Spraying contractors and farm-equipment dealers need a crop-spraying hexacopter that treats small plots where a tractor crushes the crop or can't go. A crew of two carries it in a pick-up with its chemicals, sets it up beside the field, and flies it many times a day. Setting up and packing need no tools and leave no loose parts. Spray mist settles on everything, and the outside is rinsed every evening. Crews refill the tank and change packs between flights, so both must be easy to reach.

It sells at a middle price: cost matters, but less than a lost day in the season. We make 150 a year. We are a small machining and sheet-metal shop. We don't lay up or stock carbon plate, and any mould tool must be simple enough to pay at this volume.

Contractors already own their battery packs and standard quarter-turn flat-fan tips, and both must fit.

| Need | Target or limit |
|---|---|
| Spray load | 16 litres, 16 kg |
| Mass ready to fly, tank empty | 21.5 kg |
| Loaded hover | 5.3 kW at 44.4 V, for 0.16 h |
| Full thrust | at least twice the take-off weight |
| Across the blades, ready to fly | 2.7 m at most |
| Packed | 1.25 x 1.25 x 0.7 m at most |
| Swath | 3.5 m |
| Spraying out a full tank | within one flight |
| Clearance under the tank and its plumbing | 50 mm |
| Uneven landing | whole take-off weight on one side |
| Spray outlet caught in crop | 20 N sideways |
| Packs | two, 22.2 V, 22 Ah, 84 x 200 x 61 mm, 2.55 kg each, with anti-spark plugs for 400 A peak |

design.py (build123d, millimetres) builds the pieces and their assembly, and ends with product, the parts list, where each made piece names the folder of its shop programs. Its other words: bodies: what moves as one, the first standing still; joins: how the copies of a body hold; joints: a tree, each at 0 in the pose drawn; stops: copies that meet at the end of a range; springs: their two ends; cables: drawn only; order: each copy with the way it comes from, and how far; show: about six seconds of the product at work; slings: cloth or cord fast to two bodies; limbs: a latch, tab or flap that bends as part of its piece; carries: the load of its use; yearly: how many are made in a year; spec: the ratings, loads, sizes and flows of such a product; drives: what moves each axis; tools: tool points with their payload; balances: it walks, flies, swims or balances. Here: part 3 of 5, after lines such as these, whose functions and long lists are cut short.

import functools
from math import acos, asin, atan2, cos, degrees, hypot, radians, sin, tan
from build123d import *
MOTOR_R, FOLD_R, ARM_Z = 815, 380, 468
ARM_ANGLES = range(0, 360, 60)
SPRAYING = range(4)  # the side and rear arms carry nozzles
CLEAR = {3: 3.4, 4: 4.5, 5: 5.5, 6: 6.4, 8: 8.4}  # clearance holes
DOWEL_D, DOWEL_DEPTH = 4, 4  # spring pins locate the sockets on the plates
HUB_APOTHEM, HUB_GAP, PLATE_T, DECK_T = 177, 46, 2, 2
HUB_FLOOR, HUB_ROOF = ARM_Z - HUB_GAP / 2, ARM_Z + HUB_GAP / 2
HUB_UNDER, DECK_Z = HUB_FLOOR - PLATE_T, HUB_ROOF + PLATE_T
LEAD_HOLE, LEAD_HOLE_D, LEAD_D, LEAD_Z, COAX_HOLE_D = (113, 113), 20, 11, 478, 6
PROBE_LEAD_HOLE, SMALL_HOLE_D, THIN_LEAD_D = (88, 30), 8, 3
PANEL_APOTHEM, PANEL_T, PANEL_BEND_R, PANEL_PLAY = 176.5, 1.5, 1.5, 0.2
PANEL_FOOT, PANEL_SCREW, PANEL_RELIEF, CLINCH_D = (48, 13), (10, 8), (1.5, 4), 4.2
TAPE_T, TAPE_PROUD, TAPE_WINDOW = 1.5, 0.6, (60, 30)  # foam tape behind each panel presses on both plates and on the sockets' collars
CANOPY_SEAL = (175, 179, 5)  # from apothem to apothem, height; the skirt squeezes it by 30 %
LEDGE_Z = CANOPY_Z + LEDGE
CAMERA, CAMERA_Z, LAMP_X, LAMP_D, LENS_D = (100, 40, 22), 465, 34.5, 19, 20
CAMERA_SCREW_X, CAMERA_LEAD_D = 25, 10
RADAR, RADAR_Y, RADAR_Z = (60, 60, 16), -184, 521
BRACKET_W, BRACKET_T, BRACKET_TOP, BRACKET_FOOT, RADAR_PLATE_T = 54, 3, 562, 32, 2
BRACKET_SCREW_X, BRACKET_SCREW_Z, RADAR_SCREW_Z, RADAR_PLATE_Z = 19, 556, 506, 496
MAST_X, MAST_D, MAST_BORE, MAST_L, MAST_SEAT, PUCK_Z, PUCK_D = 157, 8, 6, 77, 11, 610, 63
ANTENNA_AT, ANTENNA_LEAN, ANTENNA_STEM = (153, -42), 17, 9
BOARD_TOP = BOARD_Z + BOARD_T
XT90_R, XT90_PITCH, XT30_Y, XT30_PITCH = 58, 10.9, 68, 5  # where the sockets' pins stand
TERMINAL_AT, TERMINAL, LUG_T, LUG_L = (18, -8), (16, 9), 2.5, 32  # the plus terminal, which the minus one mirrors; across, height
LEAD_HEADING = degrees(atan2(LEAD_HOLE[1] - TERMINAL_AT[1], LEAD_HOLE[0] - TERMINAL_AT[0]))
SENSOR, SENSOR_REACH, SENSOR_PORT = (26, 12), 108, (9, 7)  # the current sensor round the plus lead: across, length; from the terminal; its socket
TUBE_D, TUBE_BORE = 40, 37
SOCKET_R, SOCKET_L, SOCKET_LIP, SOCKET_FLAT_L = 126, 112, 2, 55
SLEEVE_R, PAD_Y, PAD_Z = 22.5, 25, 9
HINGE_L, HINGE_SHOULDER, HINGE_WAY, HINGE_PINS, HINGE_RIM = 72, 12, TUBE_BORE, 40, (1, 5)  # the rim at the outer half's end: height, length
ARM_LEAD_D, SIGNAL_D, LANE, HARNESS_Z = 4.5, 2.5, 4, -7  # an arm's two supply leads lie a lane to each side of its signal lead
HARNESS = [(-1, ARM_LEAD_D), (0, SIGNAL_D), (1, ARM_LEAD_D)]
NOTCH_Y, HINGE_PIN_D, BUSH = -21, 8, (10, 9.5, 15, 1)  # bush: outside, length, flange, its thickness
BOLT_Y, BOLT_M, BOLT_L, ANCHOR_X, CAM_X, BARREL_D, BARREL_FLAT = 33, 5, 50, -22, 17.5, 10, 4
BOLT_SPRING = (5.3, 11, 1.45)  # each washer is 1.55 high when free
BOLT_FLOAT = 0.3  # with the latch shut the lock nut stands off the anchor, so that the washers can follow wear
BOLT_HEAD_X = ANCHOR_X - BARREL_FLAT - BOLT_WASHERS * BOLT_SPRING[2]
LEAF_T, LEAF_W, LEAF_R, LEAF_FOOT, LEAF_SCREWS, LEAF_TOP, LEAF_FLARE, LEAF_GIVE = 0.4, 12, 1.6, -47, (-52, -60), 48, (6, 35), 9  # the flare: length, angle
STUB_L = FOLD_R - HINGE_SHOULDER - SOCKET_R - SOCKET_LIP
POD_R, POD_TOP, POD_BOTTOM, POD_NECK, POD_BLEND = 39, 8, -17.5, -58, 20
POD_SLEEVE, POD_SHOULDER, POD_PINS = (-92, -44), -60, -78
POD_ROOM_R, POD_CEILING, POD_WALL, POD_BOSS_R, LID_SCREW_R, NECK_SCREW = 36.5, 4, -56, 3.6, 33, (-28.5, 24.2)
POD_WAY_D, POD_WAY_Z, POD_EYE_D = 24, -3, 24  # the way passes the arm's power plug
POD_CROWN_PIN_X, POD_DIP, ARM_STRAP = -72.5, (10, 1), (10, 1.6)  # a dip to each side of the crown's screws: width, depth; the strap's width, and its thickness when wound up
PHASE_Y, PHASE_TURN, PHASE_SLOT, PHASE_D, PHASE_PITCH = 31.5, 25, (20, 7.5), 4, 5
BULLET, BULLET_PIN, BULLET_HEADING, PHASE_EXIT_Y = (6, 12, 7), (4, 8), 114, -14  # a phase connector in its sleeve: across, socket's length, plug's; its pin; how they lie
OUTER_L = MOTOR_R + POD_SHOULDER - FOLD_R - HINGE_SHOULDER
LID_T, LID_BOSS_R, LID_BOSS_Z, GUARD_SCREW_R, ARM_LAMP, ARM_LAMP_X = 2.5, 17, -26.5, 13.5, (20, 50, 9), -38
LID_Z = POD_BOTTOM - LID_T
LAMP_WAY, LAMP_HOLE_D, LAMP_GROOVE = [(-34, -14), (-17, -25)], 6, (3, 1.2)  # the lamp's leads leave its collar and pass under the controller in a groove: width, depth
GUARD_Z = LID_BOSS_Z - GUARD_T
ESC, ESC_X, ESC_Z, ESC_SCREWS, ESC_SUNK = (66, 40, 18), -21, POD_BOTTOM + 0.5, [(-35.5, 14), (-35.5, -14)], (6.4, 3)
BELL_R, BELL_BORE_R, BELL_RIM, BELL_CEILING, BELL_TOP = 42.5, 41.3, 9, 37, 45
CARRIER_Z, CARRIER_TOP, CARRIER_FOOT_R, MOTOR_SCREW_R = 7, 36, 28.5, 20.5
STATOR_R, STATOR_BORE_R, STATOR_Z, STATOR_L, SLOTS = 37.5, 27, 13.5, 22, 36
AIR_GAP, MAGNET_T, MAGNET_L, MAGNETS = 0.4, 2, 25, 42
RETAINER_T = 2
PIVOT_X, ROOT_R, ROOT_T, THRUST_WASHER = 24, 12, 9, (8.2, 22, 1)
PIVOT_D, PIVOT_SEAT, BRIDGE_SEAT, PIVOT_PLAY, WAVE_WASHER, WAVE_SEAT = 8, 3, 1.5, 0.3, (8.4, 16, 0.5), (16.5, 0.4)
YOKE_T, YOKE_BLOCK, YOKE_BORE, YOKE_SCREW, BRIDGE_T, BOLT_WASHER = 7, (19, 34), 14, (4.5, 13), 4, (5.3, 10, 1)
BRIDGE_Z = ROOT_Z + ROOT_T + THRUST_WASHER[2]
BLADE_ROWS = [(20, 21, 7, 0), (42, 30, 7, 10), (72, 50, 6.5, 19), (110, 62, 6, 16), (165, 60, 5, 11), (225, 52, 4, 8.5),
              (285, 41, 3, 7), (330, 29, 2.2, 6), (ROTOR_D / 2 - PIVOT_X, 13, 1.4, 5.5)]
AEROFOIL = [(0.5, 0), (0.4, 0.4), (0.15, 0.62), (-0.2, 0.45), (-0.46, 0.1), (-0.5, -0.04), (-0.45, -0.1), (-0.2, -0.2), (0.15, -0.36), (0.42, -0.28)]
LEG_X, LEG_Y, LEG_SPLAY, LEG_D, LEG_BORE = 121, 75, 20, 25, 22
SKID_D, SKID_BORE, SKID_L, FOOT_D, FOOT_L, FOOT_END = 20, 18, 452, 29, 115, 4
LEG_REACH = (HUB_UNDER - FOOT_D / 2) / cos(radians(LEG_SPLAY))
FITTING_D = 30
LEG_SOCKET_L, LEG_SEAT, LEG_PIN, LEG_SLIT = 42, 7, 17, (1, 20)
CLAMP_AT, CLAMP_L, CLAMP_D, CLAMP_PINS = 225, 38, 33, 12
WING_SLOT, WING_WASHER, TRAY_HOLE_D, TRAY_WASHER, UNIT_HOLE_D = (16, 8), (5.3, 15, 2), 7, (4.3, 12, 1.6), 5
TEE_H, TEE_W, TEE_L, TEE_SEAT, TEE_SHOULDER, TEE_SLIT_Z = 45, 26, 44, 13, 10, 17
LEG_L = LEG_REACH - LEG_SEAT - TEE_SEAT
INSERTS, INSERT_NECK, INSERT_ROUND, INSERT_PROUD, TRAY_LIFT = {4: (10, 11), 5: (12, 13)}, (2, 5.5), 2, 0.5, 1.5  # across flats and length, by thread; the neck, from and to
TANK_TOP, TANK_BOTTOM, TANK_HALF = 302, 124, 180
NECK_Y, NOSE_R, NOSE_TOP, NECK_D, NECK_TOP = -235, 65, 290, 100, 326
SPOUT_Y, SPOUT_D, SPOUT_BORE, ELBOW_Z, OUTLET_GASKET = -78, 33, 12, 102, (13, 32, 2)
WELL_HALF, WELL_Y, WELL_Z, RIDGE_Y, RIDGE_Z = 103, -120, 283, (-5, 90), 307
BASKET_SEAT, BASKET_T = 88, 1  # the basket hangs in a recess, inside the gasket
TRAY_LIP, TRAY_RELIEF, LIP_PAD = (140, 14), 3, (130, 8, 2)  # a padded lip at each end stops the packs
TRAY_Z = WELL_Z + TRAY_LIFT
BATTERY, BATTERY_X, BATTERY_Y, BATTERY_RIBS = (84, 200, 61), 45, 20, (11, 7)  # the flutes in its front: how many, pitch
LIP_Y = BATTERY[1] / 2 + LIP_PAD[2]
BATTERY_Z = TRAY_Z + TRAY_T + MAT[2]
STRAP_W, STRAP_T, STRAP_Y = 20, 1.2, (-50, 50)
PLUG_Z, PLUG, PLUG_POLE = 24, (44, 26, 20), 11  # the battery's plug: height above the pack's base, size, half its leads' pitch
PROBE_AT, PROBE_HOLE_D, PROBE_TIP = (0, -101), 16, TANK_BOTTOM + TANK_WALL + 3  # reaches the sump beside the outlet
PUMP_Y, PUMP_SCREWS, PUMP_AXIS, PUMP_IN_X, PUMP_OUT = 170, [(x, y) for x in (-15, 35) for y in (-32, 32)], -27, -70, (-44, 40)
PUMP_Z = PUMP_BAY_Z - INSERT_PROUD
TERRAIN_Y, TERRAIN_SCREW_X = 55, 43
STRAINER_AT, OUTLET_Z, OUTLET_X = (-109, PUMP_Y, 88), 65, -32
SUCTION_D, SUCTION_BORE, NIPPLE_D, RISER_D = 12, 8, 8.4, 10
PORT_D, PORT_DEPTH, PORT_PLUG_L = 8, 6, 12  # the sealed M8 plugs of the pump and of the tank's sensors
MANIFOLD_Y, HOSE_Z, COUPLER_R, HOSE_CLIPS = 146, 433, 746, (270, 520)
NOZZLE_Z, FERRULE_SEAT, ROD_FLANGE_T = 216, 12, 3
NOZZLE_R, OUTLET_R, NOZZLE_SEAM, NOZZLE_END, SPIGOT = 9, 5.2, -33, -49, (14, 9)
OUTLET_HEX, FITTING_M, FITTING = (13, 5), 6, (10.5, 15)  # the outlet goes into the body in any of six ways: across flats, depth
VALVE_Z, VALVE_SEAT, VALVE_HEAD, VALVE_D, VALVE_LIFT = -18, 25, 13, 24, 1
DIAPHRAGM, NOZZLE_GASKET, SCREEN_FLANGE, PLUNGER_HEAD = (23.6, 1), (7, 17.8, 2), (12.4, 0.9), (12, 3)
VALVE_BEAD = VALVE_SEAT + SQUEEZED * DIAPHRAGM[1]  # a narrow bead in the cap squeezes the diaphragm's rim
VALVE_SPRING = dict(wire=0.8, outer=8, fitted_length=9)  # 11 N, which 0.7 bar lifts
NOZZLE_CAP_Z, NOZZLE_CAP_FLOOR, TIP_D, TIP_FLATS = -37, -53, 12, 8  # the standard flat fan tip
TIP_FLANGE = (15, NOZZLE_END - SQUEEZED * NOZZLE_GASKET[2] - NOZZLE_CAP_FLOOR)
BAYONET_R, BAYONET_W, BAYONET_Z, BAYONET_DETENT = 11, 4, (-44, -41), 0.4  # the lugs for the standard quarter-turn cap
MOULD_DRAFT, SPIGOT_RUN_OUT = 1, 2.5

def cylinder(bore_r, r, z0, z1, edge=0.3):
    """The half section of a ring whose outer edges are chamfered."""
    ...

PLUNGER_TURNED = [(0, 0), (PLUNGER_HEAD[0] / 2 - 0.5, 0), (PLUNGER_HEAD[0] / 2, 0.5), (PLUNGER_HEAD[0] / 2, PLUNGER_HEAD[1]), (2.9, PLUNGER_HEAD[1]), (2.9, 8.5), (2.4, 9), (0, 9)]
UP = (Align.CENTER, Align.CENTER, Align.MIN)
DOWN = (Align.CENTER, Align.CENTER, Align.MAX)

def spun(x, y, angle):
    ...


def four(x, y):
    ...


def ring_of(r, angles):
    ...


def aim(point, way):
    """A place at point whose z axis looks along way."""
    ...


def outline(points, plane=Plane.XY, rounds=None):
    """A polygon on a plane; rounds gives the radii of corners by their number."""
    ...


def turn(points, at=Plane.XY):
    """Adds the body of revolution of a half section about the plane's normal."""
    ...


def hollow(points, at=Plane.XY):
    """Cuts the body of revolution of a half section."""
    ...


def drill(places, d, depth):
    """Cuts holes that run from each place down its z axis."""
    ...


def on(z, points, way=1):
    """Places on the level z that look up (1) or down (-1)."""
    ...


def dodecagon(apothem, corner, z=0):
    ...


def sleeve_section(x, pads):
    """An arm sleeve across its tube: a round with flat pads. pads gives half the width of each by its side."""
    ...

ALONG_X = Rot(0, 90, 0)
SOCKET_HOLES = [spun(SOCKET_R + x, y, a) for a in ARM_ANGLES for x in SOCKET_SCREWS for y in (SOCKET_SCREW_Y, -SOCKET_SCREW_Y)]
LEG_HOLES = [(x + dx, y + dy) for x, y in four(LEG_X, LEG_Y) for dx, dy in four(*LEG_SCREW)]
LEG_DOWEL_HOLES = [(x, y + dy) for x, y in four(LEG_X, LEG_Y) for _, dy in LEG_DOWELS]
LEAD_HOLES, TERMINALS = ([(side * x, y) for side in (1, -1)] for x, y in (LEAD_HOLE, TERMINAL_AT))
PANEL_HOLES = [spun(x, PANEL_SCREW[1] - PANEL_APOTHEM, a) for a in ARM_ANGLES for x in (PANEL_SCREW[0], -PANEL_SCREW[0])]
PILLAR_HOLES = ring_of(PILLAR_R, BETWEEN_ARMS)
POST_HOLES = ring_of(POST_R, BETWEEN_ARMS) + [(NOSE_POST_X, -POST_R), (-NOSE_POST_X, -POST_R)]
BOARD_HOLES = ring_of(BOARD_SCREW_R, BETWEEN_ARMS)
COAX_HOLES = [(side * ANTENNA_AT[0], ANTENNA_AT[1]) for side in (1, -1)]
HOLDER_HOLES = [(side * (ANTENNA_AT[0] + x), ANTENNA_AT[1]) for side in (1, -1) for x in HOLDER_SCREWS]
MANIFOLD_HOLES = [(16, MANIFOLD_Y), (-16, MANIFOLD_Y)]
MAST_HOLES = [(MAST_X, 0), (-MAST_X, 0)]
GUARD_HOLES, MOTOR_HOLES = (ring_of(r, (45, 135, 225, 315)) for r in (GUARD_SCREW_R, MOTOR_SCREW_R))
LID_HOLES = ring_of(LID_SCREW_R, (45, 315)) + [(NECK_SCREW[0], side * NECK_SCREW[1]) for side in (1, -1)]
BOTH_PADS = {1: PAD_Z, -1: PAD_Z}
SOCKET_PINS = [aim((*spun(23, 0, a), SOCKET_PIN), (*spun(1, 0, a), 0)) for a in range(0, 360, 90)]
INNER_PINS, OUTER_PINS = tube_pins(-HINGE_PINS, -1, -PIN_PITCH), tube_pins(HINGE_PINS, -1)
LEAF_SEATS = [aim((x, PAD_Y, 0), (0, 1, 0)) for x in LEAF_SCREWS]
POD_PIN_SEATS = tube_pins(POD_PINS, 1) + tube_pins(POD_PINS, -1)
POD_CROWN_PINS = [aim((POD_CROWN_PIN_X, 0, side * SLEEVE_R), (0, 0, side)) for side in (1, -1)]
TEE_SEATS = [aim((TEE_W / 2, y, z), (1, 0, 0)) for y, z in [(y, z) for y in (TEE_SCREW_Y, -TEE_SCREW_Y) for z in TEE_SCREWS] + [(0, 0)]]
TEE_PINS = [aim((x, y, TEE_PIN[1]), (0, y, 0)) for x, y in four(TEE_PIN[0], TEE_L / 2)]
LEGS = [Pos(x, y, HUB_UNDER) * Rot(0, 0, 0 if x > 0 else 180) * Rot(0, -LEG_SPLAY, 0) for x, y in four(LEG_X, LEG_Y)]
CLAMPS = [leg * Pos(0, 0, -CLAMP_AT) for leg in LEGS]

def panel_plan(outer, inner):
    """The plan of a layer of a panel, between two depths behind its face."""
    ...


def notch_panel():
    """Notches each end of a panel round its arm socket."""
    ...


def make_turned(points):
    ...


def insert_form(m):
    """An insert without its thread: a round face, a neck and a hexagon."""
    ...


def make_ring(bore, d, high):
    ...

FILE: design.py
def make_screw(name):
    """A socket cap screw, a button head screw or a tapping screw, by its name."""
    kind, size = name.split()
    d, length = (float(n) for n in size.lstrip("M").split("x"))
    if kind == "ISO4762":
        r = {3: 5.5, 4: 7, 5: 8.5}[d] / 2
        head, key = [(r, 0), (r, 0.9 * d), (r - 0.1 * d, d), (0, d)], {3: 2.5, 4: 3, 5: 4}[d]
    elif kind == "ISO7380":
        head, key = [(0.95 * d, 0), (0.95 * d, 0.1 * d), (0.75 * d, 0.38 * d), (0.42 * d, 0.55 * d), (0, 0.55 * d)], {3: 2, 4: 2.5, 5: 3, 6: 4}[d]
    else:
        head, key = [(2.75, 0), (2.75, 1.4), (1.8, 2.4), (0, 2.4)], 2
    with BuildPart() as screw:
        turn([(0, -length), (0.38 * d, -length), (d / 2, 0.12 * d - length), (d / 2, 0), *head])
        with BuildSketch(Plane.XY.offset(head[-1][1])):
            RegularPolygon(key / 2, 6, major_radius=False)
        extrude(amount=-0.55 * head[-1][1], mode=Mode.SUBTRACT)
    return screw.part


def make_nut(m, across, high, collar=0):
    with BuildPart() as nut:
        with BuildSketch():
            RegularPolygon(across / 2, 6, major_radius=False)
        extrude(amount=high)
        Cylinder(0.47 * across, high + collar, align=UP)
        Cylinder(m / 2, high + collar, align=UP, mode=Mode.SUBTRACT)
    return nut.part


def make_clinch_nut():
    return make_turned([(1.5, -0.9), (CLINCH_D / 2, -0.9), (CLINCH_D / 2, 0), (3.15, 0), (3.15, 1.5), (1.5, 1.5)])


def make_dowel(proud):
    return make_turned(cylinder(1.2, DOWEL_D / 2 + 0.02, -DOWEL_DEPTH, proud, 0.4))


def make_bolt_spring():
    return make_ring(*BOLT_SPRING)


def make_e_clip(groove, d, thick):
    with BuildPart() as clip:
        add(make_ring(groove, d, thick))
        Box(d, 0.85 * groove, 3 * thick, align=(Align.MAX, Align.CENTER, Align.CENTER), mode=Mode.SUBTRACT)
    return clip.part


def make_bush():
    d, length, flange, thick = BUSH
    r, tight = HINGE_PIN_D / 2 + 0.015, d / 2 + 0.02
    return make_turned([(r, thick), (flange / 2 - 0.4, thick), (flange / 2, thick - 0.4), (flange / 2, 0), (tight, 0), (tight, thick - length + 0.4), (d / 2 - 0.3, thick - length), (r, thick - length)])


def make_pod_bush():
    """Grips the controller's leads. Its collar lies inside the pod, and takes their pull to the wall."""
    return make_grommet(POD_WAY_D, [(0, HARNESS_Z - POD_WAY_Z + lane * LANE, d) for lane, d in HARNESS], POD_WALL - POD_SHOULDER)


def make_grommet(hole, leads, t=PLATE_T, collar=1.5, nose=1.5):
    """A grommet that closes its hole round the leads (x, y, diameter) and grips them. It is slit, and goes on behind their plugs."""
    # Its slit is not drawn
    r = hole / 2
    with BuildPart() as grommet:
        turn([(0, -nose), (r - 0.2, -nose), (r + 0.6, -0.5), (r + 0.6, 0), (r, 0), (r, t), (r + 2, t), (r + 2, t + collar), (0, t + collar)])
        for x, y, d in leads:
            drill(on(t + collar, [(x, y)]), d, t + collar + nose)
    return grommet.part


def make_phase_grommet():
    length, wide = PHASE_SLOT
    with BuildPart() as grommet:
        with BuildSketch():
            SlotOverall(length + 0.4, wide + 0.4)
        extrude(amount=CARRIER_Z - POD_CEILING)
        with BuildSketch():
            SlotOverall(length + 1.2, wide + 1.2)
        extrude(amount=-1)
        with BuildSketch():
            SlotCenterToCenter(2 * PHASE_PITCH + 3, PHASE_D + 1)
        extrude(amount=5, both=True, mode=Mode.SUBTRACT)
    return grommet.part


def make_arm_bung():
    """Shuts an arm's bore against the hub, and grips the leads so that their slack stays in the tubes."""
    r = TUBE_BORE / 2
    with BuildPart() as bung:
        turn([(0, -1.5), (r + 1.5, -1.5), (r + 1.5, 0), (r, 0), (r, 5), (r - 1.5, 6), (0, 6)])
        for lane, d in HARNESS:
            drill(on(6, [(-HARNESS_Z, lane * LANE)]), d, 8)
    return bung.part


def make_hub_vent():
    r = SMALL_HOLE_D / 2
    return make_turned([(0, -3), (r + 2, -3), (r + 3, -2), (r + 3, 0), (r, 0), (r, PLATE_T), (r + 0.5, PLATE_T), (r - 0.5, PLATE_T + 2), (r - 1.5, PLATE_T + 2), (r - 1.5, -2), (0, -2)])


def make_canopy_seal():
    # Its hollow is not drawn
    inner, outer, high = CANOPY_SEAL
    with BuildPart() as seal:
        extrude(dodecagon(outer, outer - inner + 2), high)
        fillet(seal.edges().group_by(Axis.Z)[-1], 2.4)
        extrude(dodecagon(inner, 2), high, mode=Mode.SUBTRACT)
    return seal.part


def make_panel_tape():
    with BuildPart() as tape:
        extrude(outline(panel_plan(PANEL_T, PANEL_T + TAPE_T), Plane.XY.offset(-TAPE_PROUD), {0: PANEL_BEND_R, 7: PANEL_BEND_R}), HUB_GAP + 2 * TAPE_PROUD, dir=(0, 0, 1))
        notch_panel()
        Box(PANEL_FOOT[0] - TAPE_PROUD, 10, 2 * (PANEL_T + PANEL_BEND_R - 0.4), mode=Mode.SUBTRACT)
        with Locations((0, 0, HUB_GAP / 2)):
            Box(TAPE_WINDOW[0], 10, TAPE_WINDOW[1], mode=Mode.SUBTRACT)
    return tape.part


def make_arm_strap():
    """Wound up on the pod's neck. Unwound, it goes round the next arm's hinge, beside which the neck lies when folded."""
    with BuildSketch(Plane.YZ) as neck:
        add(Plane.YZ.to_local_coords(sleeve_section(0, BOTH_PADS)))
        Rectangle(2 * PAD_Y, SLEEVE_R, align=(Align.CENTER, Align.MAX))
        with Locations((0, LID_Z)):
            Rectangle(2 * POD_R, POD_R, align=(Align.CENTER, Align.MAX), mode=Mode.SUBTRACT)
    with BuildPart() as strap:
        with BuildSketch(Plane.YZ):
            add(neck.sketch_local)
            offset(amount=ARM_STRAP[1])
            add(neck.sketch_local, mode=Mode.SUBTRACT)
        extrude(amount=ARM_STRAP[0] - 0.2, dir=(1, 0, 0))
    return strap.part


def make_tank_insert(m):
    with BuildPart() as insert:
        add(insert_form(m))
        drill([Location()], m, INSERTS[m][1] - 1.5)
    return insert.part


def make_tube(d, bore, length, holes=()):
    """Roll-wrapped carbon tube along z, which its maker grinds to 0.05, cuts, and drills in a jig; holes: (place, diameter, depth). Their screws clock the fittings while the glue sets."""
    with BuildPart() as tube:
        add(make_ring(bore, d, length))
        for place, size, depth in holes:
            drill([place], size, depth)
    return tube.part


def make_stub():
    at_socket = [(Pos(0, 0, -SOCKET_LIP) * seat, 3.2, 8) for seat in SOCKET_PINS]
    at_hinge = [(Pos(0, 0, STUB_L + HINGE_SHOULDER) * ALONG_X.inverse() * seat, 3.2, 10) for seat in INNER_PINS]
    return make_tube(TUBE_D, TUBE_BORE, STUB_L, at_socket + at_hinge)


def make_outer_tube():
    at_hinge = [(Pos(0, 0, -HINGE_SHOULDER) * ALONG_X.inverse() * seat, 3.2, 10) for seat in OUTER_PINS]
    at_pod = [(Pos(0, 0, OUTER_L - POD_SHOULDER) * ALONG_X.inverse() * seat, 3.2, 10) for seat in POD_PIN_SEATS + POD_CROWN_PINS]
    return make_tube(TUBE_D, TUBE_BORE, OUTER_L, at_hinge + at_pod)


def make_leg():
    pins = (LEG_PIN, CLAMP_AT - CLAMP_PINS, CLAMP_AT + CLAMP_PINS)
    at_tee = [(Pos(0, 0, -TEE_SEAT) * seat, CLEAR[3], TEE_L / 2) for seat in TEE_PINS]
    return make_tube(LEG_D, LEG_BORE, LEG_L, at_tee + [(aim((0, LEG_D, LEG_L + LEG_SEAT - s), (0, 1, 0)), CLEAR[3], 2 * LEG_D) for s in pins])


def make_skid():
    return make_tube(SKID_D, SKID_BORE, SKID_L, [(aim((SKID_D, 0, SKID_L / 2 + y), (1, 0, 0)), CLEAR[3], 2 * SKID_D) for y in (LEG_Y, -LEG_Y)])


# ---------------------------------------------------------------- bought units
def make_stator():
    with BuildPart() as stator:
        with BuildSketch(Plane.XY.offset(STATOR_Z)):
            Circle(STATOR_BORE_R + 2.5)
            Circle(STATOR_BORE_R, mode=Mode.SUBTRACT)
            with PolarLocations(STATOR_R - 0.1, SLOTS):
                Rectangle(1.2, 5, align=(Align.MAX, Align.CENTER))
        extrude(amount=STATOR_L)
        with Locations((0, 0, STATOR_Z + STATOR_L / 2)):
            with PolarLocations(STATOR_BORE_R + 2, SLOTS):
                Box(STATOR_R - STATOR_BORE_R - 3, 4.4, STATOR_L + 5, align=(Align.MIN, Align.CENTER, Align.CENTER))
    return stator.part


def make_magnet_ring():
    face = STATOR_R + AIR_GAP
    with BuildPart() as ring:
        with BuildSketch(Plane.XY.offset(BELL_CEILING)):
            Circle(BELL_BORE_R - 0.02)
            Circle(face + MAGNET_T, mode=Mode.SUBTRACT)
            with PolarLocations(face, MAGNETS):
                Rectangle(MAGNET_T + 0.2, 4.6, align=(Align.MIN, Align.CENTER))
        extrude(amount=-MAGNET_L)
    return ring.part


def make_blade(hand):
    """A folding blade about its pivot; hand 1 turns anticlockwise, seen from above."""
    with BuildPart() as blade:
        for x, chord, thick, twist in BLADE_ROWS:
            with BuildSketch(Plane.YZ.offset(x)):
                with BuildLine():
                    points = [spun(u * chord, v * thick, twist) for u, v in AEROFOIL]
                    Spline(*[(hand * y, ROOT_T / 2 + z - 0.1 * thick) for y, z in points], periodic=True)
                make_face()
        loft()
        Cylinder(ROOT_R, ROOT_T, align=UP)
        Box(2 * ROOT_R, 2 * ROOT_R, ROOT_T, align=(Align.MIN, Align.CENTER, Align.MIN))
        drill(on(ROOT_T, [(0, 0)]), PIVOT_D + 0.1, ROOT_T)
    return blade.part


def make_case(size, corner=3, edge=1, sockets=(), holes=(), jacks=()):
    """A cased module on z = 0; sockets: (x, y, across x, across y) of the ports in its sides; holes: places of its M3 threads; jacks: (x, y, heading) of its MMCX antenna ports."""
    with BuildPart() as case:
        with BuildSketch():
            RectangleRounded(size[0], size[1], corner)
        extrude(amount=size[2])
        chamfer(case.edges().group_by(Axis.Z)[-1], edge)
        for x, y, dx, dy in sockets:
            with Locations((x, y, size[2] / 2)):
                Box(dx, dy, 4, mode=Mode.SUBTRACT)
        for x, y, heading in jacks:
            drill([aim((x, y, size[2] / 2), (*spun(1, 0, heading), 0))], 3.5, 4)
        if holes:
            drill(holes, 3, 7)
    return case.part


def make_motor_controller():
    """Drawn as it lies in the pod, its cooling face upward. Its supply, signal and phase leads are potted in."""
    with BuildPart() as controller:
        with Locations((ESC_X, 0, ESC_Z)):
            add(make_case(ESC, edge=0.5))
        drill(on(ESC_Z, ESC_SCREWS, -1), CLEAR[3], ESC[2])
        drill(on(ESC_Z, ESC_SCREWS, -1), *ESC_SUNK)
    return controller.part


def make_phase_socket():
    r, pin = BULLET[0] / 2 - 0.05, BULLET_PIN[0] / 2
    return make_turned([(0, 0), (r - 0.7, 0), (r, 1), (r, BULLET[1]), (pin, BULLET[1]), (pin, BULLET[1] - BULLET_PIN[1]), (0, BULLET[1] - BULLET_PIN[1])])


def make_phase_plug():
    """Drawn as it sits in its socket."""
    r, pin, tip, end = BULLET[0] / 2 - 0.05, BULLET_PIN[0] / 2 + 0.02, BULLET[1] - BULLET_PIN[1] + 0.5, sum(BULLET[1:])
    return make_turned([(0, tip), (pin - 0.5, tip), (pin, tip + 0.5), (pin, BULLET[1]), (r, BULLET[1]), (r, end - 1), (r - 0.7, end), (0, end)])

def make_arm_lamp():
    with BuildPart() as lamp:
        with BuildSketch():
            SlotOverall(ARM_LAMP[1], ARM_LAMP[0], rotation=90)
        extrude(amount=-ARM_LAMP[2])
        fillet(lamp.edges().group_by(Axis.Z)[0], 3)
        with Locations((LAMP_WAY[0][0] - ARM_LAMP_X, LAMP_WAY[0][1])):  # its collar fills the hole in the lid
            Cylinder(LAMP_HOLE_D / 2 - 0.1, LID_T, align=UP)
    return lamp.part


def make_terminal():
    with BuildPart() as terminal:
        Box(TERMINAL[0], TERMINAL[0], TERMINAL[1], align=UP)
        drill(on(TERMINAL[1], [(0, 0)]), 6, TERMINAL[1])
    return terminal.part


def make_lug():
    """A tube lug about its bolt hole, with its sleeve."""
    with BuildPart() as lug:
        with BuildSketch():
            with Locations((5, 0)):
                SlotOverall(24, 14)
            Circle(CLEAR[6] / 2, mode=Mode.SUBTRACT)
        extrude(amount=LUG_T)
        turn([(0, 10), (2.5, 10), (LEAD_D / 2, 16), (LEAD_D / 2, LUG_L), (0, LUG_L)], Plane.YZ.shift_origin((0, 0, LEAD_D / 2)))
    return lug.part


def make_current_sensor():
    with BuildPart() as sensor:
        Box(SENSOR[1], SENSOR[0], SENSOR[0])
        fillet(sensor.edges().filter_by(Axis.X), 4)
        drill([aim((SENSOR[1] / 2, 0, 0), (1, 0, 0))], LEAD_D + 2, SENSOR[1])
        drill([aim((-SENSOR[1] / 2, *SENSOR_PORT), (-1, 0, 0))], 4, SENSOR[1] / 2)
    return sensor.part


def make_port_plug():
    r = PORT_D / 2 + 0.02
    return make_turned([(0, -PORT_DEPTH), (r, -PORT_DEPTH), (r, 0), (5, 0), (5, 6), (3, PORT_PLUG_L), (0, PORT_PLUG_L)])


def make_flight_controller():
    return make_case((48, 73, 21), sockets=[(x, y, 8, 9) for x in (24, -24) for y in (-24, -12, 0, 12, 24)] + [(0, y, 30, 8) for y in (36.5, -36.5)])


def make_radio():
    with BuildPart() as radio:
        add(make_case((38, 60, 20), sockets=[(19, -18, 8, 10), (-12, -30, 6, 8)], jacks=[(x, -30, -90) for x in (0, 12)]))
        with BuildSketch(Plane.XY.offset(20)):  # the fan's grille
            Circle(15)
            Circle(6, mode=Mode.SUBTRACT)
            with PolarLocations(0, 3, angular_range=180):
                Rectangle(32, 2, mode=Mode.SUBTRACT)
        extrude(amount=-4, mode=Mode.SUBTRACT)
    return radio.part


def make_camera():
    wide, high, deep = CAMERA
    with BuildPart() as camera:
        with BuildSketch():
            SlotOverall(wide, high)
        extrude(amount=deep)
        fillet(camera.edges().group_by(Axis.Z)[-1], 4)
        with BuildSketch(Plane.XY.offset(deep)):  # the window inside the bezel
            SlotOverall(wide - 9, high - 9)
        extrude(amount=-1, mode=Mode.SUBTRACT)
        with Locations((0, 0, deep - 1)):
            Cylinder(LENS_D / 2 + 3, 4, align=UP)
            with GridLocations(2 * LAMP_X, 0, 2, 1):
                Cylinder(LAMP_D / 2 + 1.2, 4, align=UP)
        drill(on(deep + 3, [(0, 0)]), LENS_D, 3)
        drill(on(deep + 3, [(LAMP_X, 0), (-LAMP_X, 0)]), LAMP_D, 3)
        drill(on(0, [(CAMERA_SCREW_X, 0), (-CAMERA_SCREW_X, 0)], -1), 3, 7)
    return camera.part


def make_lens(d, high):
    with BuildPart() as lens:
        with BuildSketch(Plane.XZ):
            with BuildLine():
                Polyline((0, high), (0, 0), (d / 2, 0), (d / 2, 2))
                TangentArc((0, high), (d / 2, 2), tangent=(1, 0))
            make_face()
        revolve(axis=Axis.Z)
    return lens.part


def make_puck():
    r = PUCK_D / 2
    with BuildPart() as puck:
        with BuildSketch(Plane.XZ) as section:
            with BuildLine():
                Polyline((0, 16), (0, 0), (r - 14, 0), (r, 4), (r, 11))
                TangentArc((0, 16), (r, 11), tangent=(1, 0))
            make_face()
            fillet(section.vertices().group_by(Axis.X)[-1], 2.5)
        revolve(axis=Axis.Z)
    return puck.part


def make_stick_antenna():
    r = ANTENNA_STEM / 2 + 0.3  # its rubber stem is squeezed into the holder
    with BuildPart() as antenna:
        revolve(outline([(0, -6), (r, -6), (r, -46), (7.5, -49), (7.5, -141), (0, -141)], Plane.XZ, {4: 7}), Axis.Z)
    return antenna.part


def keyed(w, h):
    return outline([(-w / 2, -h / 2), (w / 2 - h / 4, -h / 2), (w / 2, -h / 4), (w / 2, h / 4), (w / 2 - h / 4, h / 2), (-w / 2, h / 2)])


def make_plug(wide, high, length, socket=False):
    """A keyed plug along z from its socket's floor, or (socket) the housing that it goes into."""
    with BuildPart() as plug:
        if socket:
            extrude(Pos(0, 0, -length / 2) * keyed(wide, high), length)
            extrude(keyed(wide - 2, high - 2), length, mode=Mode.SUBTRACT)
        else:
            extrude(keyed(wide - 1.96, high - 1.96), length / 2)
            extrude(Pos(0, 0, length / 2) * keyed(wide, high), length / 2)
    return plug.part


BATTERY_PORT = Location(Plane((0, BATTERY[1] / 2 - PLUG[1], PLUG_Z), x_dir=(1, 0, 0), z_dir=(0, 1, 0)))


def make_battery():
    with BuildPart() as battery:
        Box(*BATTERY, align=UP)
        fillet(battery.edges(), 3)
        with Locations((0, -BATTERY[1] / 2, BATTERY[2] / 2)):
            with GridLocations(BATTERY_RIBS[1], 0, BATTERY_RIBS[0], 1):
                Box(1.5, 1.2, BATTERY[2] - 10, mode=Mode.SUBTRACT)
        extrude(BATTERY_PORT * keyed(PLUG[0] - 2, PLUG[2] - 2), PLUG[1], mode=Mode.SUBTRACT)
    return battery.part


def make_strap():
    wide, high = 2 * BATTERY_X + BATTERY[0], BATTERY_Z + BATTERY[2] - TRAY_Z
    with BuildPart() as strap:
        with BuildSketch(Plane.XZ):
            with Locations((0, high / 2)):
                RectangleRounded(wide + 2 * STRAP_T, high + 2 * STRAP_T, 2 + STRAP_T)
                RectangleRounded(wide, high, 2, mode=Mode.SUBTRACT)
        extrude(amount=STRAP_W / 2, both=True)
    return strap.part


def make_basket():
    with BuildPart() as basket:
        turn([(0, -48), (33.7, -48), (39.7, 0), (BASKET_SEAT / 2 - 0.4, 0), (BASKET_SEAT / 2 - 0.4, BASKET_T), (38.7, BASKET_T), (32.8, -47), (0, -47)])
        drill(on(-46, ring_of(24, range(0, 360, 45)) + [(0, 0)]), 14, 3)
    return basket.part


def make_breather():
    return make_turned([(1.5, -9), (4, -9), (4, 0), (11, 0), (11, 2), (9, 4), (1.5, 4)])


PROBE_PORT = aim((10, 0, 7), (1, 0, 0))


def make_level_probe():
    r, tip = PROBE_HOLE_D / 2 - 1.6, PROBE_TIP - WELL_Z  # squeezes its grommet by a fifth
    with BuildPart() as probe:
        turn([(0, tip), (5, tip), (5, -10), (r, -6), (r, 1.5), (10, 1.5), (10, 12), (9, 13), (0, 13)])
        drill([PROBE_PORT], PORT_D, PORT_DEPTH)
    return probe.part


def make_outlet_nut():
    with BuildPart() as nut:
        turn([(9, -7), (21, -7), (22, -6), (22, 14), (SPOUT_D / 2, 14), (SPOUT_D / 2, -4), (9, -4)])
        drill(on(14, ring_of(24, range(0, 360, 30))), 6, 21)
    return nut.part


def pipe(points, d, bore, bend):
    """Adds a pipe through the points, with bends of that radius."""
    with BuildLine() as way:
        FilletPolyline(*points, radius=bend)
    with BuildSketch(Plane(way.line @ 0, z_dir=way.line % 0)) as section:
        Circle(d / 2)
        Circle(bore / 2, mode=Mode.SUBTRACT)
    return sweep(section.sketch, way.line)


def barb(end):
    """The end of a nipple for the suction hose."""
    r = NIPPLE_D / 2
    return [(r, end - 5), (r + 0.4, end - 5), (r - 0.5, end)]


def make_outlet_elbow():
    low = OUTLET_Z - ELBOW_Z
    with BuildPart() as elbow:
        turn([(5, 0), (16, 0), (16, -4), (5, -4)])
        pipe([(0, 0, -4), (0, 0, low), (OUTLET_X + 18, 0, low)], 17, 10, 10)
        turn([(3, 0), (9.5, 0), (9.5, 18), (SUCTION_D / 2, 18), (SUCTION_D / 2, 4), (NIPPLE_D / 2, 4), *barb(17), (3, 17)], Plane((OUTLET_X + 18, 0, low), z_dir=(-1, 0, 0)))
    return elbow.part


def make_suction_hose():
    x, y, z = STRAINER_AT
    mouth, barb = (OUTLET_X, SPOUT_Y, OUTLET_Z), (x, y - 42, z)
    with BuildPart() as hose:
        with BuildLine() as way:
            Line((OUTLET_X + 14, SPOUT_Y, OUTLET_Z), mouth)
            Spline(mouth, (-62, -52, 66), (-84, 10, 67), barb, tangents=[(-1, 0, 0), (0, 1, 0)])
            Line(barb, (x, y - 25, z))
        with BuildSketch(Plane(way.line @ 0, z_dir=way.line % 0)):
            Circle(SUCTION_D / 2)
            Circle(SUCTION_BORE / 2, mode=Mode.SUBTRACT)
        sweep(path=way.line)
    return hose.part


def make_strainer():
    with BuildPart() as strainer:
        turn([(0, -13), (11, -13), (11, 25), (NIPPLE_D / 2, 25), *barb(40), (0, 40)], Plane.XZ)
        turn([(0, 0), (9, 0), (9, 16), (11.5, 16), (11.5, 24), (8.5, 25), (8.5, 31), (0, 31)], Plane((0, 0, 1), z_dir=(-1, 0, 0)))
        Cylinder(7.5, 14, align=UP)
        drill([aim((0, -40, 0), (0, -1, 0))], 6, 45)
        drill(on(14, [(0, 0)]), RISER_D, 8)
        drill(on(14, [(0, 0)]), 7, 16)
    return strainer.part


def make_riser():
    high = PUMP_Z + PUMP_AXIS - STRAINER_AT[2]
    with BuildPart() as riser:
        pipe([(0, 0, 6), (0, 0, high), (PUMP_IN_X + 12 - STRAINER_AT[0], 0, high)], RISER_D, 7, 9)
    return riser.part


PUMP_SHAFT = Plane((0, 0, PUMP_AXIS), x_dir=(0, 0, 1), z_dir=(1, 0, 0))
PUMP_PORTS, METER_PORT, TERRAIN_PORT = [aim((x, 23.5, PUMP_AXIS), (0, 1, 0)) for x in (50, 36)], aim((0, -11, 27), (0, -1, 0)), aim((15, -25, 8), (0, -1, 0))


def make_pump():
    with BuildPart() as pump:
        with Locations((-62, 0, -2)):
            Box(57, 52, 50, align=(Align.MIN, Align.CENTER, Align.MAX))
        fillet(pump.edges().filter_by(Axis.X), 7)
        turn([(0, -5), (23.5, -5), (23.5, 58), (20, 61), (0, 61)], PUMP_SHAFT)
        with BuildSketch():
            with Locations((10, 0)):
                RectangleRounded(66, 76, 6)
                with Locations(*[(x - 10, y) for x, y in PUMP_SCREWS]):
                    Circle(UNIT_HOLE_D / 2, mode=Mode.SUBTRACT)
        extrude(amount=-4)
        ports = [aim((PUMP_IN_X, 0, PUMP_AXIS), (-1, 0, 0)), aim((*PUMP_OUT, PUMP_AXIS), (0, 1, 0))]
        with Locations(*ports):
            Cylinder(8, 16, align=DOWN)
        drill(ports, RISER_D, 12)
        drill(ports, 7, 18)
        drill(PUMP_PORTS, PORT_D, PORT_DEPTH)
        hollow([(0, -30.2), (3.03, -30.2), (3.03, -25), (12, -25), (12, -11), (3.03, -11), (3.03, 4.8), (15.5, 4.8), (15.5, 50.2), (3.03, 50.2), (3.03, 56.2), (0, 56.2)], PUMP_SHAFT)
    return pump.part


def make_pump_rotor():
    with BuildPart() as rotor:
        turn([(0, -30), (3, -30), (3, 5), (15, 5), (15, 50), (3, 50), (3, 56), (0, 56)], PUMP_SHAFT)
        with Locations(aim((-18, 0, PUMP_AXIS + 1.5), (1, 0, 0))):  # the eccentric that works the diaphragm
            Cylinder(9, 8)
    return rotor.part


def make_flow_meter():
    with BuildPart() as meter:
        turn([(0, -12), (RISER_D / 2, -12), (RISER_D / 2, 0), (8, 0), (8, 54), (0, 54)])
        with Locations(aim((0, 0, 27), (0, 1, 0))):
            Cylinder(18, 22)
        drill(on(54, [(0, 0)]), 7, 66)
        drill(on(54, [(0, 0)]), 8, 14)
        drill([METER_PORT], PORT_D, PORT_DEPTH)
    return meter.part


def make_terrain_radar():
    with BuildPart() as radar:
        add(make_case((70, 50, 16), 8, 2))
        with BuildSketch():
            SlotCenterToCenter(2 * TERRAIN_SCREW_X, 14)
            with GridLocations(2 * TERRAIN_SCREW_X, 0, 2, 1):
                Circle(UNIT_HOLE_D / 2, mode=Mode.SUBTRACT)
        extrude(amount=4)
        drill([TERRAIN_PORT], PORT_D, PORT_DEPTH)
    return radar.part


def make_manifold():
    with BuildPart() as manifold:
        Box(60, 30, 16, align=DOWN)
        fillet(manifold.edges().filter_by(Axis.Z), 3)
        drill([aim((30, y, HOSE_Z - HUB_UNDER), (1, 0, 0)) for y in (8, -8)], 6, 60)
        drill([aim((0, 15, HOSE_Z - HUB_UNDER), (0, 1, 0))], 8, 25)
        drill(on(0, [(x, 0) for x, _ in MANIFOLD_HOLES]), 3, 9)
    return manifold.part


def make_coupler():
    return make_turned([(3, -18), (5.5, -18), (5.5, -15), (5, -15), (5, 15), (5.5, 15), (5.5, 18), (3, 18)])


def make_hose_clip():
    with BuildPart() as clip:
        with BuildSketch(Plane.YZ):
            Circle(TUBE_D / 2 + 1)
            Rectangle(4, ARM_Z - HOSE_Z, align=(Align.CENTER, Align.MAX))
            Circle(TUBE_D / 2, mode=Mode.SUBTRACT)
            with Locations((0, HOSE_Z - ARM_Z)):
                Circle(4.7)
                Circle(3.3, mode=Mode.SUBTRACT)
        extrude(amount=3, both=True)
    return clip.part


VALVE_AXIS = Plane((0, 0, VALVE_Z), x_dir=(0, 0, 1), z_dir=(1, 0, 0))


def make_nozzle_body():
    """An anti-drip holder. The liquid comes from above into a ring chamber, lifts the diaphragm off its seat, and leaves through the seat's bore."""
    with BuildPart() as body:
        turn([(0, SPIGOT[1]), (SPIGOT[0] / 2 - 1, SPIGOT[1]), (SPIGOT[0] / 2, SPIGOT[1] - 1), (SPIGOT[0] / 2, 0), (7.6, 0), (10.5, -0.5), (10.5, -2.2), (NOZZLE_R, -3),
              (NOZZLE_R, NOZZLE_SEAM), (0, NOZZLE_SEAM)])
        turn([(0, 0), (8, 0), (8, VALVE_HEAD - 2), (VALVE_D / 2, VALVE_HEAD + 1), (VALVE_D / 2, VALVE_SEAT - 0.8), (VALVE_D / 2 - 0.8, VALVE_SEAT), (0, VALVE_SEAT)], VALVE_AXIS)
        drill(on(SPIGOT[1], [(0, 0)]), FITTING_M, SPIGOT[1] - VALVE_Z - 3.6)
        drill(on(NOZZLE_SEAM, [(0, 0)], -1), 2 * OUTLET_R, VALVE_Z + 1.6 - NOZZLE_SEAM)
        with BuildSketch(Plane.XY.offset(NOZZLE_SEAM)):
            RegularPolygon(OUTLET_HEX[0] / 2, 6, major_radius=False)
        extrude(amount=OUTLET_HEX[1], mode=Mode.SUBTRACT)
        hollow([(3.3, VALVE_SEAT), (9, VALVE_SEAT), (8.8, 16.5), (6.3, 14), (6.15, 7), (3.6, 7)], VALVE_AXIS)
        drill([aim((VALVE_SEAT, 0, VALVE_Z), (1, 0, 0))], 3.2, VALVE_SEAT - 3)
        drill([aim((8, 0, VALVE_Z + 4.9), (1, 0, 0))], 2.3, 7)
    return body.part


def make_nozzle_outlet():
    """The holder's outlet, set so that its lugs lie across the track."""
    seat_r, seat = SCREEN_FLANGE[0] / 2 + 0.1, NOZZLE_END + SCREEN_FLANGE[1]  # the screen is sunk, so that the gasket seals on the outlet
    with BuildPart() as outlet:
        turn([(0, NOZZLE_SEAM), (NOZZLE_R, NOZZLE_SEAM), (NOZZLE_R, NOZZLE_END + 0.8), (NOZZLE_R - 0.8, NOZZLE_END), (0, NOZZLE_END)])
        with BuildSketch(Plane.XY.offset(NOZZLE_SEAM)):
            RegularPolygon(OUTLET_HEX[0] / 2, 6, major_radius=False)
        extrude(amount=OUTLET_HEX[1])
        with BuildSketch(Plane.XY.offset(BAYONET_Z[0])):
            Circle(BAYONET_R)
            Rectangle(3 * BAYONET_R, BAYONET_W, mode=Mode.INTERSECT)
        extrude(amount=BAYONET_Z[1] - BAYONET_Z[0])
        hollow([(0, NOZZLE_END), (seat_r, NOZZLE_END), (seat_r, seat), (OUTLET_R, seat), (OUTLET_R, 0), (0, 0)])
    return outlet.part


def make_valve_cap():
    """Drawn along the valve's axis, from the nozzle's."""
    rim, land, stop, guide = VALVE_HEAD, VALVE_SEAT + DIAPHRAGM[1] + 0.2, VALVE_SEAT + DIAPHRAGM[1] + PLUNGER_HEAD[1] + VALVE_LIFT, PLUNGER_HEAD[0] / 2 + 0.3
    seat = stop - VALVE_LIFT + VALVE_SPRING["fitted_length"]
    with BuildPart() as cap:
        turn([(VALVE_D / 2, rim), (14.5, rim), (14.2, land + 1.1), (10.5, stop), (8, stop + 1.3), (7.7, seat + 1.5), (7, seat + 2.5), (0, seat + 2.5), (0, seat), (4.6, seat), (4.8, stop),
              (guide, stop), (guide, stop - 2.2), (9.2, land), (9.6, VALVE_BEAD), (10.2, VALVE_BEAD), (10.6, land), (VALVE_D / 2, land)])
        with BuildSketch(Plane.XY.offset(rim)):
            with PolarLocations(14.6, 6):
                Rectangle(2.6, 3)
        extrude(amount=VALVE_BEAD - rim, taper=MOULD_DRAFT)
        drill(on(seat + 2.5, [(0, 0)]), 2, 2.5)  # vents the spring's room
    return cap.part


def make_diaphragm():
    return make_ring(0, *DIAPHRAGM)


def make_valve_plunger():
    return make_turned(PLUNGER_TURNED)


def make_nozzle_cap():
    """A quarter-turn cap. The lugs enter inside its wings, run along a groove to its end, and drop into a notch there; the slot in its floor keys the tip."""
    bore, way_r, way_w, (low, high) = NOZZLE_R + 0.15, BAYONET_R + 0.2, BAYONET_W + 0.3, BAYONET_Z
    with BuildPart() as cap:
        turn([(0, NOZZLE_CAP_Z), (12.5, NOZZLE_CAP_Z), (12.2, NOZZLE_CAP_FLOOR + 1), (9.5, NOZZLE_CAP_FLOOR - 2.5), (9.3, NOZZLE_CAP_FLOOR - 3.5), (0, NOZZLE_CAP_FLOOR - 3.5)])
        with BuildSketch(Plane.XY.offset(NOZZLE_CAP_Z)):
            Rectangle(3.4, 36.4)
            Rectangle(29, 3.4)
        extrude(amount=14, dir=(0, 0, -1), taper=MOULD_DRAFT)
        drill(on(NOZZLE_CAP_Z, [(0, 0)]), 2 * bore, NOZZLE_CAP_Z - NOZZLE_CAP_FLOOR)
        for turned in (0, 180):
            revolve(outline([(0, low - 0.5), (way_r, low - 0.5), (way_r, high - BAYONET_DETENT), (0, high - BAYONET_DETENT)], Plane.XZ.rotated((0, 0, turned))), Axis.Z, 90, mode=Mode.SUBTRACT)
        for turned, top in ((0, high), (90, NOZZLE_CAP_Z)):
            with BuildSketch(Plane.XY.offset(low - 0.5)):
                Circle(way_r)
                Rectangle(3 * way_r, way_w, rotation=turned, mode=Mode.INTERSECT)
            extrude(amount=top - low + 0.5, mode=Mode.SUBTRACT)
        with BuildSketch(Plane.XY.offset(NOZZLE_CAP_FLOOR)):
            Circle(TIP_D / 2 + 0.15)
            Rectangle(2 * TIP_D, TIP_FLATS + 0.1, mode=Mode.INTERSECT)
        extrude(amount=-3.5, mode=Mode.SUBTRACT)
    return cap.part


def make_hose_fitting():
    # Its collet and its O-rings are not drawn
    r, top = FITTING[0] / 2, SPIGOT[1] + FITTING[1]
    return make_turned([(1.5, SPIGOT[1] - 5), (FITTING_M / 2, SPIGOT[1] - 5), (FITTING_M / 2, SPIGOT[1]), (r, SPIGOT[1]), (r, top), (3, top), (3, SPIGOT[1] + 2), (1.5, SPIGOT[1] + 2)])


def make_screen():
    with BuildPart() as screen:
        turn([(3, 0), (SCREEN_FLANGE[0] / 2, 0), (SCREEN_FLANGE[0] / 2, SCREEN_FLANGE[1]), (4, SCREEN_FLANGE[1]), (4, 22), (0, 22), (0, 21), (3, 21)])
        with Locations((0, 0, 11)):
            with PolarLocations(0, 2, angular_range=180):
                Box(10, 1.6, 16, mode=Mode.SUBTRACT)
    return screen.part


def make_spray_tip():
    """Its fan lies along x, between its flats."""
    with BuildPart() as tip:
        with BuildSketch():
            Circle(TIP_D / 2)
            Rectangle(2 * TIP_D, TIP_FLATS, mode=Mode.INTERSECT)
        extrude(amount=-12)
        Cylinder(TIP_FLANGE[0] / 2, TIP_FLANGE[1], align=UP)
        drill(on(TIP_FLANGE[1], [(0, 0)]), 4, 10)
        drill(on(TIP_FLANGE[1], [(0, 0)]), 1, 15)
        extrude(outline([(0, -10), (-1, -12.5), (1, -12.5)], Plane.YZ), 8, both=True, mode=Mode.SUBTRACT)
    return tip.part


# ---------------------------------------------------------------- where the copies stand
ARMS = [Pos(0, 0, ARM_Z) * Rot(0, 0, a) for a in ARM_ANGLES]
SOCKETS = [arm * Pos(SOCKET_R, 0, 0) * ALONG_X for arm in ARMS]
FOLDS = [arm * Pos(FOLD_R, 0, 0) for arm in ARMS]
PODS = [arm * Pos(MOTOR_R, 0, 0) for arm in ARMS]
YOKES = [pod * Rot(0, 0, -a) * Pos(0, 0, BELL_TOP) for pod, a in zip(PODS, ARM_ANGLES)]
ROOTS = [yoke * Rot(0, 0, a) * Pos(PIVOT_X, 0, 0) for yoke in YOKES for a in (0, 180)]
HANDS = [1, -1] * 3
NOZZLES = [PODS[k] * Pos(0, 0, NOZZLE_Z - ARM_Z) * Rot(0, 0, 180) for k in SPRAYING]
VALVES = [nozzle * Location(VALVE_AXIS) for nozzle in NOZZLES]
TEES = [leg * Pos(0, 0, -LEG_REACH) for leg in LEGS]
SKIDS = [LEGS[k] * Pos(0, way * LEG_Y, -LEG_REACH) * Rot(90, 0, 0) for k, way in ((0, -1), (1, 1))]
MASTS = on(LEDGE_Z, MAST_HOLES)
HOLDERS = [Pos(x, y, HUB_UNDER) * Rot(0, 0, 0 if x > 0 else 180) for x, y in COAX_HOLES]
NECK, SPOUT, PUMP = Pos(0, NECK_Y, 0), Pos(0, SPOUT_Y, ELBOW_Z), Pos(0, PUMP_Y, PUMP_Z)
NOSE = Pos(0, -PANEL_APOTHEM, CAMERA_Z) * Rot(90, 0, 0)
RADAR_FACE = Pos(0, RADAR_Y - RADAR_PLATE_T, 0) * Rot(90, 0, 0)
RADAR_SEATS = [(x, RADAR_SCREW_Z - RADAR_Z) for x in (BRACKET_SCREW_X, -BRACKET_SCREW_X)]
XT90, XT30 = (21, 10.4, 27), (10.2, 5.2, 10)
XT90_FLOOR, XT90_Z = XT90_R + 11, BOARD_TOP + XT90[1] / 2
XT90S = [Rot(0, 0, a) * Location(Plane((XT90_FLOOR, 0, XT90_Z), x_dir=(0, 1, 0), z_dir=(1, 0, 0))) for a in ARM_ANGLES]
XT30S = [Pos(0, y, BOARD_TOP + XT30[2] / 2) for y in (XT30_Y, -XT30_Y)]
LUGS = [Pos(x, y, BOARD_TOP + TERMINAL[1]) * Rot(0, 0, a) for (x, y), a in zip(TERMINALS, (LEAD_HEADING, 180 - LEAD_HEADING))]
SENSOR_AT = Pos(*TERMINAL_AT, LEAD_Z) * Rot(0, 0, LEAD_HEADING) * Pos(SENSOR_REACH, 0, 0)
METER, TERRAIN = PUMP * Pos(*PUMP_OUT, PUMP_AXIS) * Rot(-90, 0, 0), Pos(0, TERRAIN_Y, TANK_BOTTOM - INSERT_PROUD) * Rot(180, 0, 0)
PROBE = Pos(*PROBE_AT, WELL_Z)
PORTS = [PUMP * port for port in PUMP_PORTS] + [METER * METER_PORT, TERRAIN * TERRAIN_PORT, PROBE * PROBE_PORT]
BOLTS = [fold * aim((BOLT_HEAD_X, BOLT_Y, 0), (-1, 0, 0)) for fold in FOLDS]
BOLT_NUTS = [fold * aim((ANCHOR_X + BARREL_FLAT + BOLT_FLOAT, BOLT_Y, 0), (1, 0, 0)) for fold in FOLDS]
CAMS = [fold * Pos(CAM_X, BOLT_Y, 0) for fold in FOLDS]
GUIDES = [fold * Rot(0, a, 0) for fold in FOLDS for a in (180, 0)]
BRACES = on(HUB_FLOOR, LEG_DOWEL_HOLES)
ESC_END, PHASE_BEND = ESC_X + ESC[0] / 2, 3 * PHASE_D
PHASE_LEVELS = [ESC_Z + ESC[2] / 2 + 0.5 + n * BULLET[0] for n in (1, 0, -1)]
PHASE_REACH = PHASE_BEND * tan(radians(BULLET_HEADING / 2))
PHASE_CORNERS = [aim((ESC_END + PHASE_REACH, PHASE_EXIT_Y, z), (*spun(1, 0, BULLET_HEADING), 0)) for z in PHASE_LEVELS]
BULLETS = [corner * Pos(0, 0, PHASE_REACH + 0.2) for corner in PHASE_CORNERS]
BARE_PODS = [pod for k, pod in enumerate(PODS) if k not in SPRAYING]
OUTLETS = [nozzle * Rot(0, 0, -a) for nozzle, a in zip(NOZZLES, ARM_ANGLES)]
BATTERIES = [Pos(x, BATTERY_Y, BATTERY_Z) for x in (BATTERY_X, -BATTERY_X)]
LIP_PADS = [Pos(0, BATTERY_Y + side * LIP_Y, TRAY_Z + TRAY_LIP[1] - LIP_PAD[1] / 2 - 1) * Rot(side * 90, 0, 0) for side in (1, -1)]
SHELF = DECK_Z + DECK_T
MODULE_AT = {"Power module": (0, -70), "Bus hub": (0, 70), "Radio": (-82, 0), "Satellite receiver": (82, 0)}
PLUNGER_Z = VALVE_SEAT + DIAPHRAGM[1]
VALVE_SPRING_Z = PLUNGER_Z + PLUNGER_HEAD[1]


def each(frames, places):
    return [frame * place for frame in frames for place in places]


def cross_bolts(frames, heights, grip):
    """Seats of bolts that pass through legs from the front."""
    return [frame * aim((0, side * grip / 2, z), (0, side, 0)) for frame, side in zip(frames, (-1, 1, 1, -1)) for z in heights]


def behind(seats, grip):
    """Where the nuts of those bolts stand."""
    return [seat * Pos(0, 0, -grip) * Rot(180, 0, 0) for seat in seats]


LEG_BOLTS, CLAMP_BOLTS, TEE_BOLTS = cross_bolts(LEGS, [-LEG_PIN], FITTING_D), cross_bolts(CLAMPS, (CLAMP_PINS, -CLAMP_PINS), CLAMP_D), each(TEES, TEE_SEATS)
# Each screw: its standard and its seats. Those that go into metal and have no lock nut come with a nylon locking patch, which is not drawn
SCREWS = {
    "Lower socket screw": ("ISO7380 M4x8", on(HUB_UNDER, SOCKET_HOLES, -1)),
    "Upper socket screw": ("ISO4762 M4x8", on(DECK_Z, SOCKET_HOLES)),
    "Socket pin screw": ("ISO7380 M3x5", each(SOCKETS, SOCKET_PINS)),
    "Inner hinge screw": ("ISO7380 M3x8", each(FOLDS, INNER_PINS)),
    "Outer hinge screw": ("ISO7380 M3x8", each(FOLDS, OUTER_PINS)),
    "Latch screw": (f"ISO7380 M{BOLT_M}x{BOLT_L}", BOLTS),
    "Leaf screw": ("ISO7380 M3x4", each(FOLDS, [seat * Pos(0, 0, LEAF_T) for seat in LEAF_SEATS])),
    "Pod pin screw": ("ISO7380 M3x8", each(PODS, POD_PIN_SEATS)),
    "Pod crown screw": ("ISO7380 M3x4", each(PODS, POD_CROWN_PINS)),
    "Motor screw": ("ISO7380 M4x10", each(PODS, on(POD_CEILING, MOTOR_HOLES, -1))),
    "Shaft screw": ("ISO7380 M5x12", each(PODS, on(CARRIER_Z - RETAINER_T, [(0, 0)], -1))),
    "Lid screw": ("ISO7380 M3x8", each(PODS, on(LID_Z, LID_HOLES, -1))),
    "Controller screw": ("ISO7380 M3x20", each(PODS, on(ESC_Z + ESC_SUNK[1], ESC_SCREWS, -1))),
    "Guard screw": ("ISO7380 M3x8", each(BARE_PODS, on(GUARD_Z, GUARD_HOLES, -1))),
    "Rod socket screw": ("ISO4762 M3x12", each([PODS[k] for k in SPRAYING], on(GUARD_Z - ROD_FLANGE_T, GUARD_HOLES, -1))),
    "Yoke screw": ("ISO7380 M4x30", each(YOKES, on(BRIDGE_Z + BRIDGE_T, four(*YOKE_SCREW)))),
    "Blade bolt": ("ISO7380 M5x30", each(ROOTS, on(BRIDGE_Z + BRIDGE_T + BOLT_WASHER[2], [(0, 0)]))),
    "Panel screw": ("ISO7380 M3x6", on(HUB_UNDER, PANEL_HOLES, -1)),
    "Pillar screw": ("ISO7380 M3x10", on(HUB_UNDER, PILLAR_HOLES, -1)),
    "Deck screw": ("ISO4762 M3x12", on(SHELF, PILLAR_HOLES)),
    "Board spacer screw": ("ISO7380 M3x5", on(HUB_UNDER, BOARD_HOLES, -1)),
    "Board screw": ("ISO7380 M3x6", on(BOARD_TOP, BOARD_HOLES)),
    "Terminal screw": ("ISO7380 M6x10", each(LUGS, [Pos(0, 0, LUG_T)])),
    "Post screw": ("ISO7380 M3x10", on(HUB_ROOF, POST_HOLES, -1)),
    "Canopy screw": ("ISO7380 M3x12", on(LEDGE_Z, POST_HOLES[:4]) + on(LEDGE_Z + BRACKET_T, POST_HOLES[4:])),
    "Camera screw": ("ISO7380 M3x6", each([NOSE], on(-PANEL_T, [(CAMERA_SCREW_X, 0), (-CAMERA_SCREW_X, 0)], -1))),
    "Radar screw": ("ISO7380 M3x6", each([RADAR_FACE * Pos(0, RADAR_Z, 0)], on(-RADAR_PLATE_T, RADAR_SEATS, -1))),
    "Radar plate screw": ("ISO7380 M3x5", each([RADAR_FACE], on(0, [(x, BRACKET_SCREW_Z) for x, _ in RADAR_SEATS]))),
    "Holder screw": ("TAPPING 2.9x9.5", on(HUB_FLOOR, HOLDER_HOLES)),
    "Manifold screw": ("ISO7380 M3x10", on(HUB_FLOOR, MANIFOLD_HOLES)),
    "Leg socket screw": ("ISO4762 M4x60", on(DECK_Z, LEG_HOLES)),
    "Leg bolt": ("ISO4762 M3x35", LEG_BOLTS),
    "Clamp bolt": ("ISO4762 M3x40", CLAMP_BOLTS),
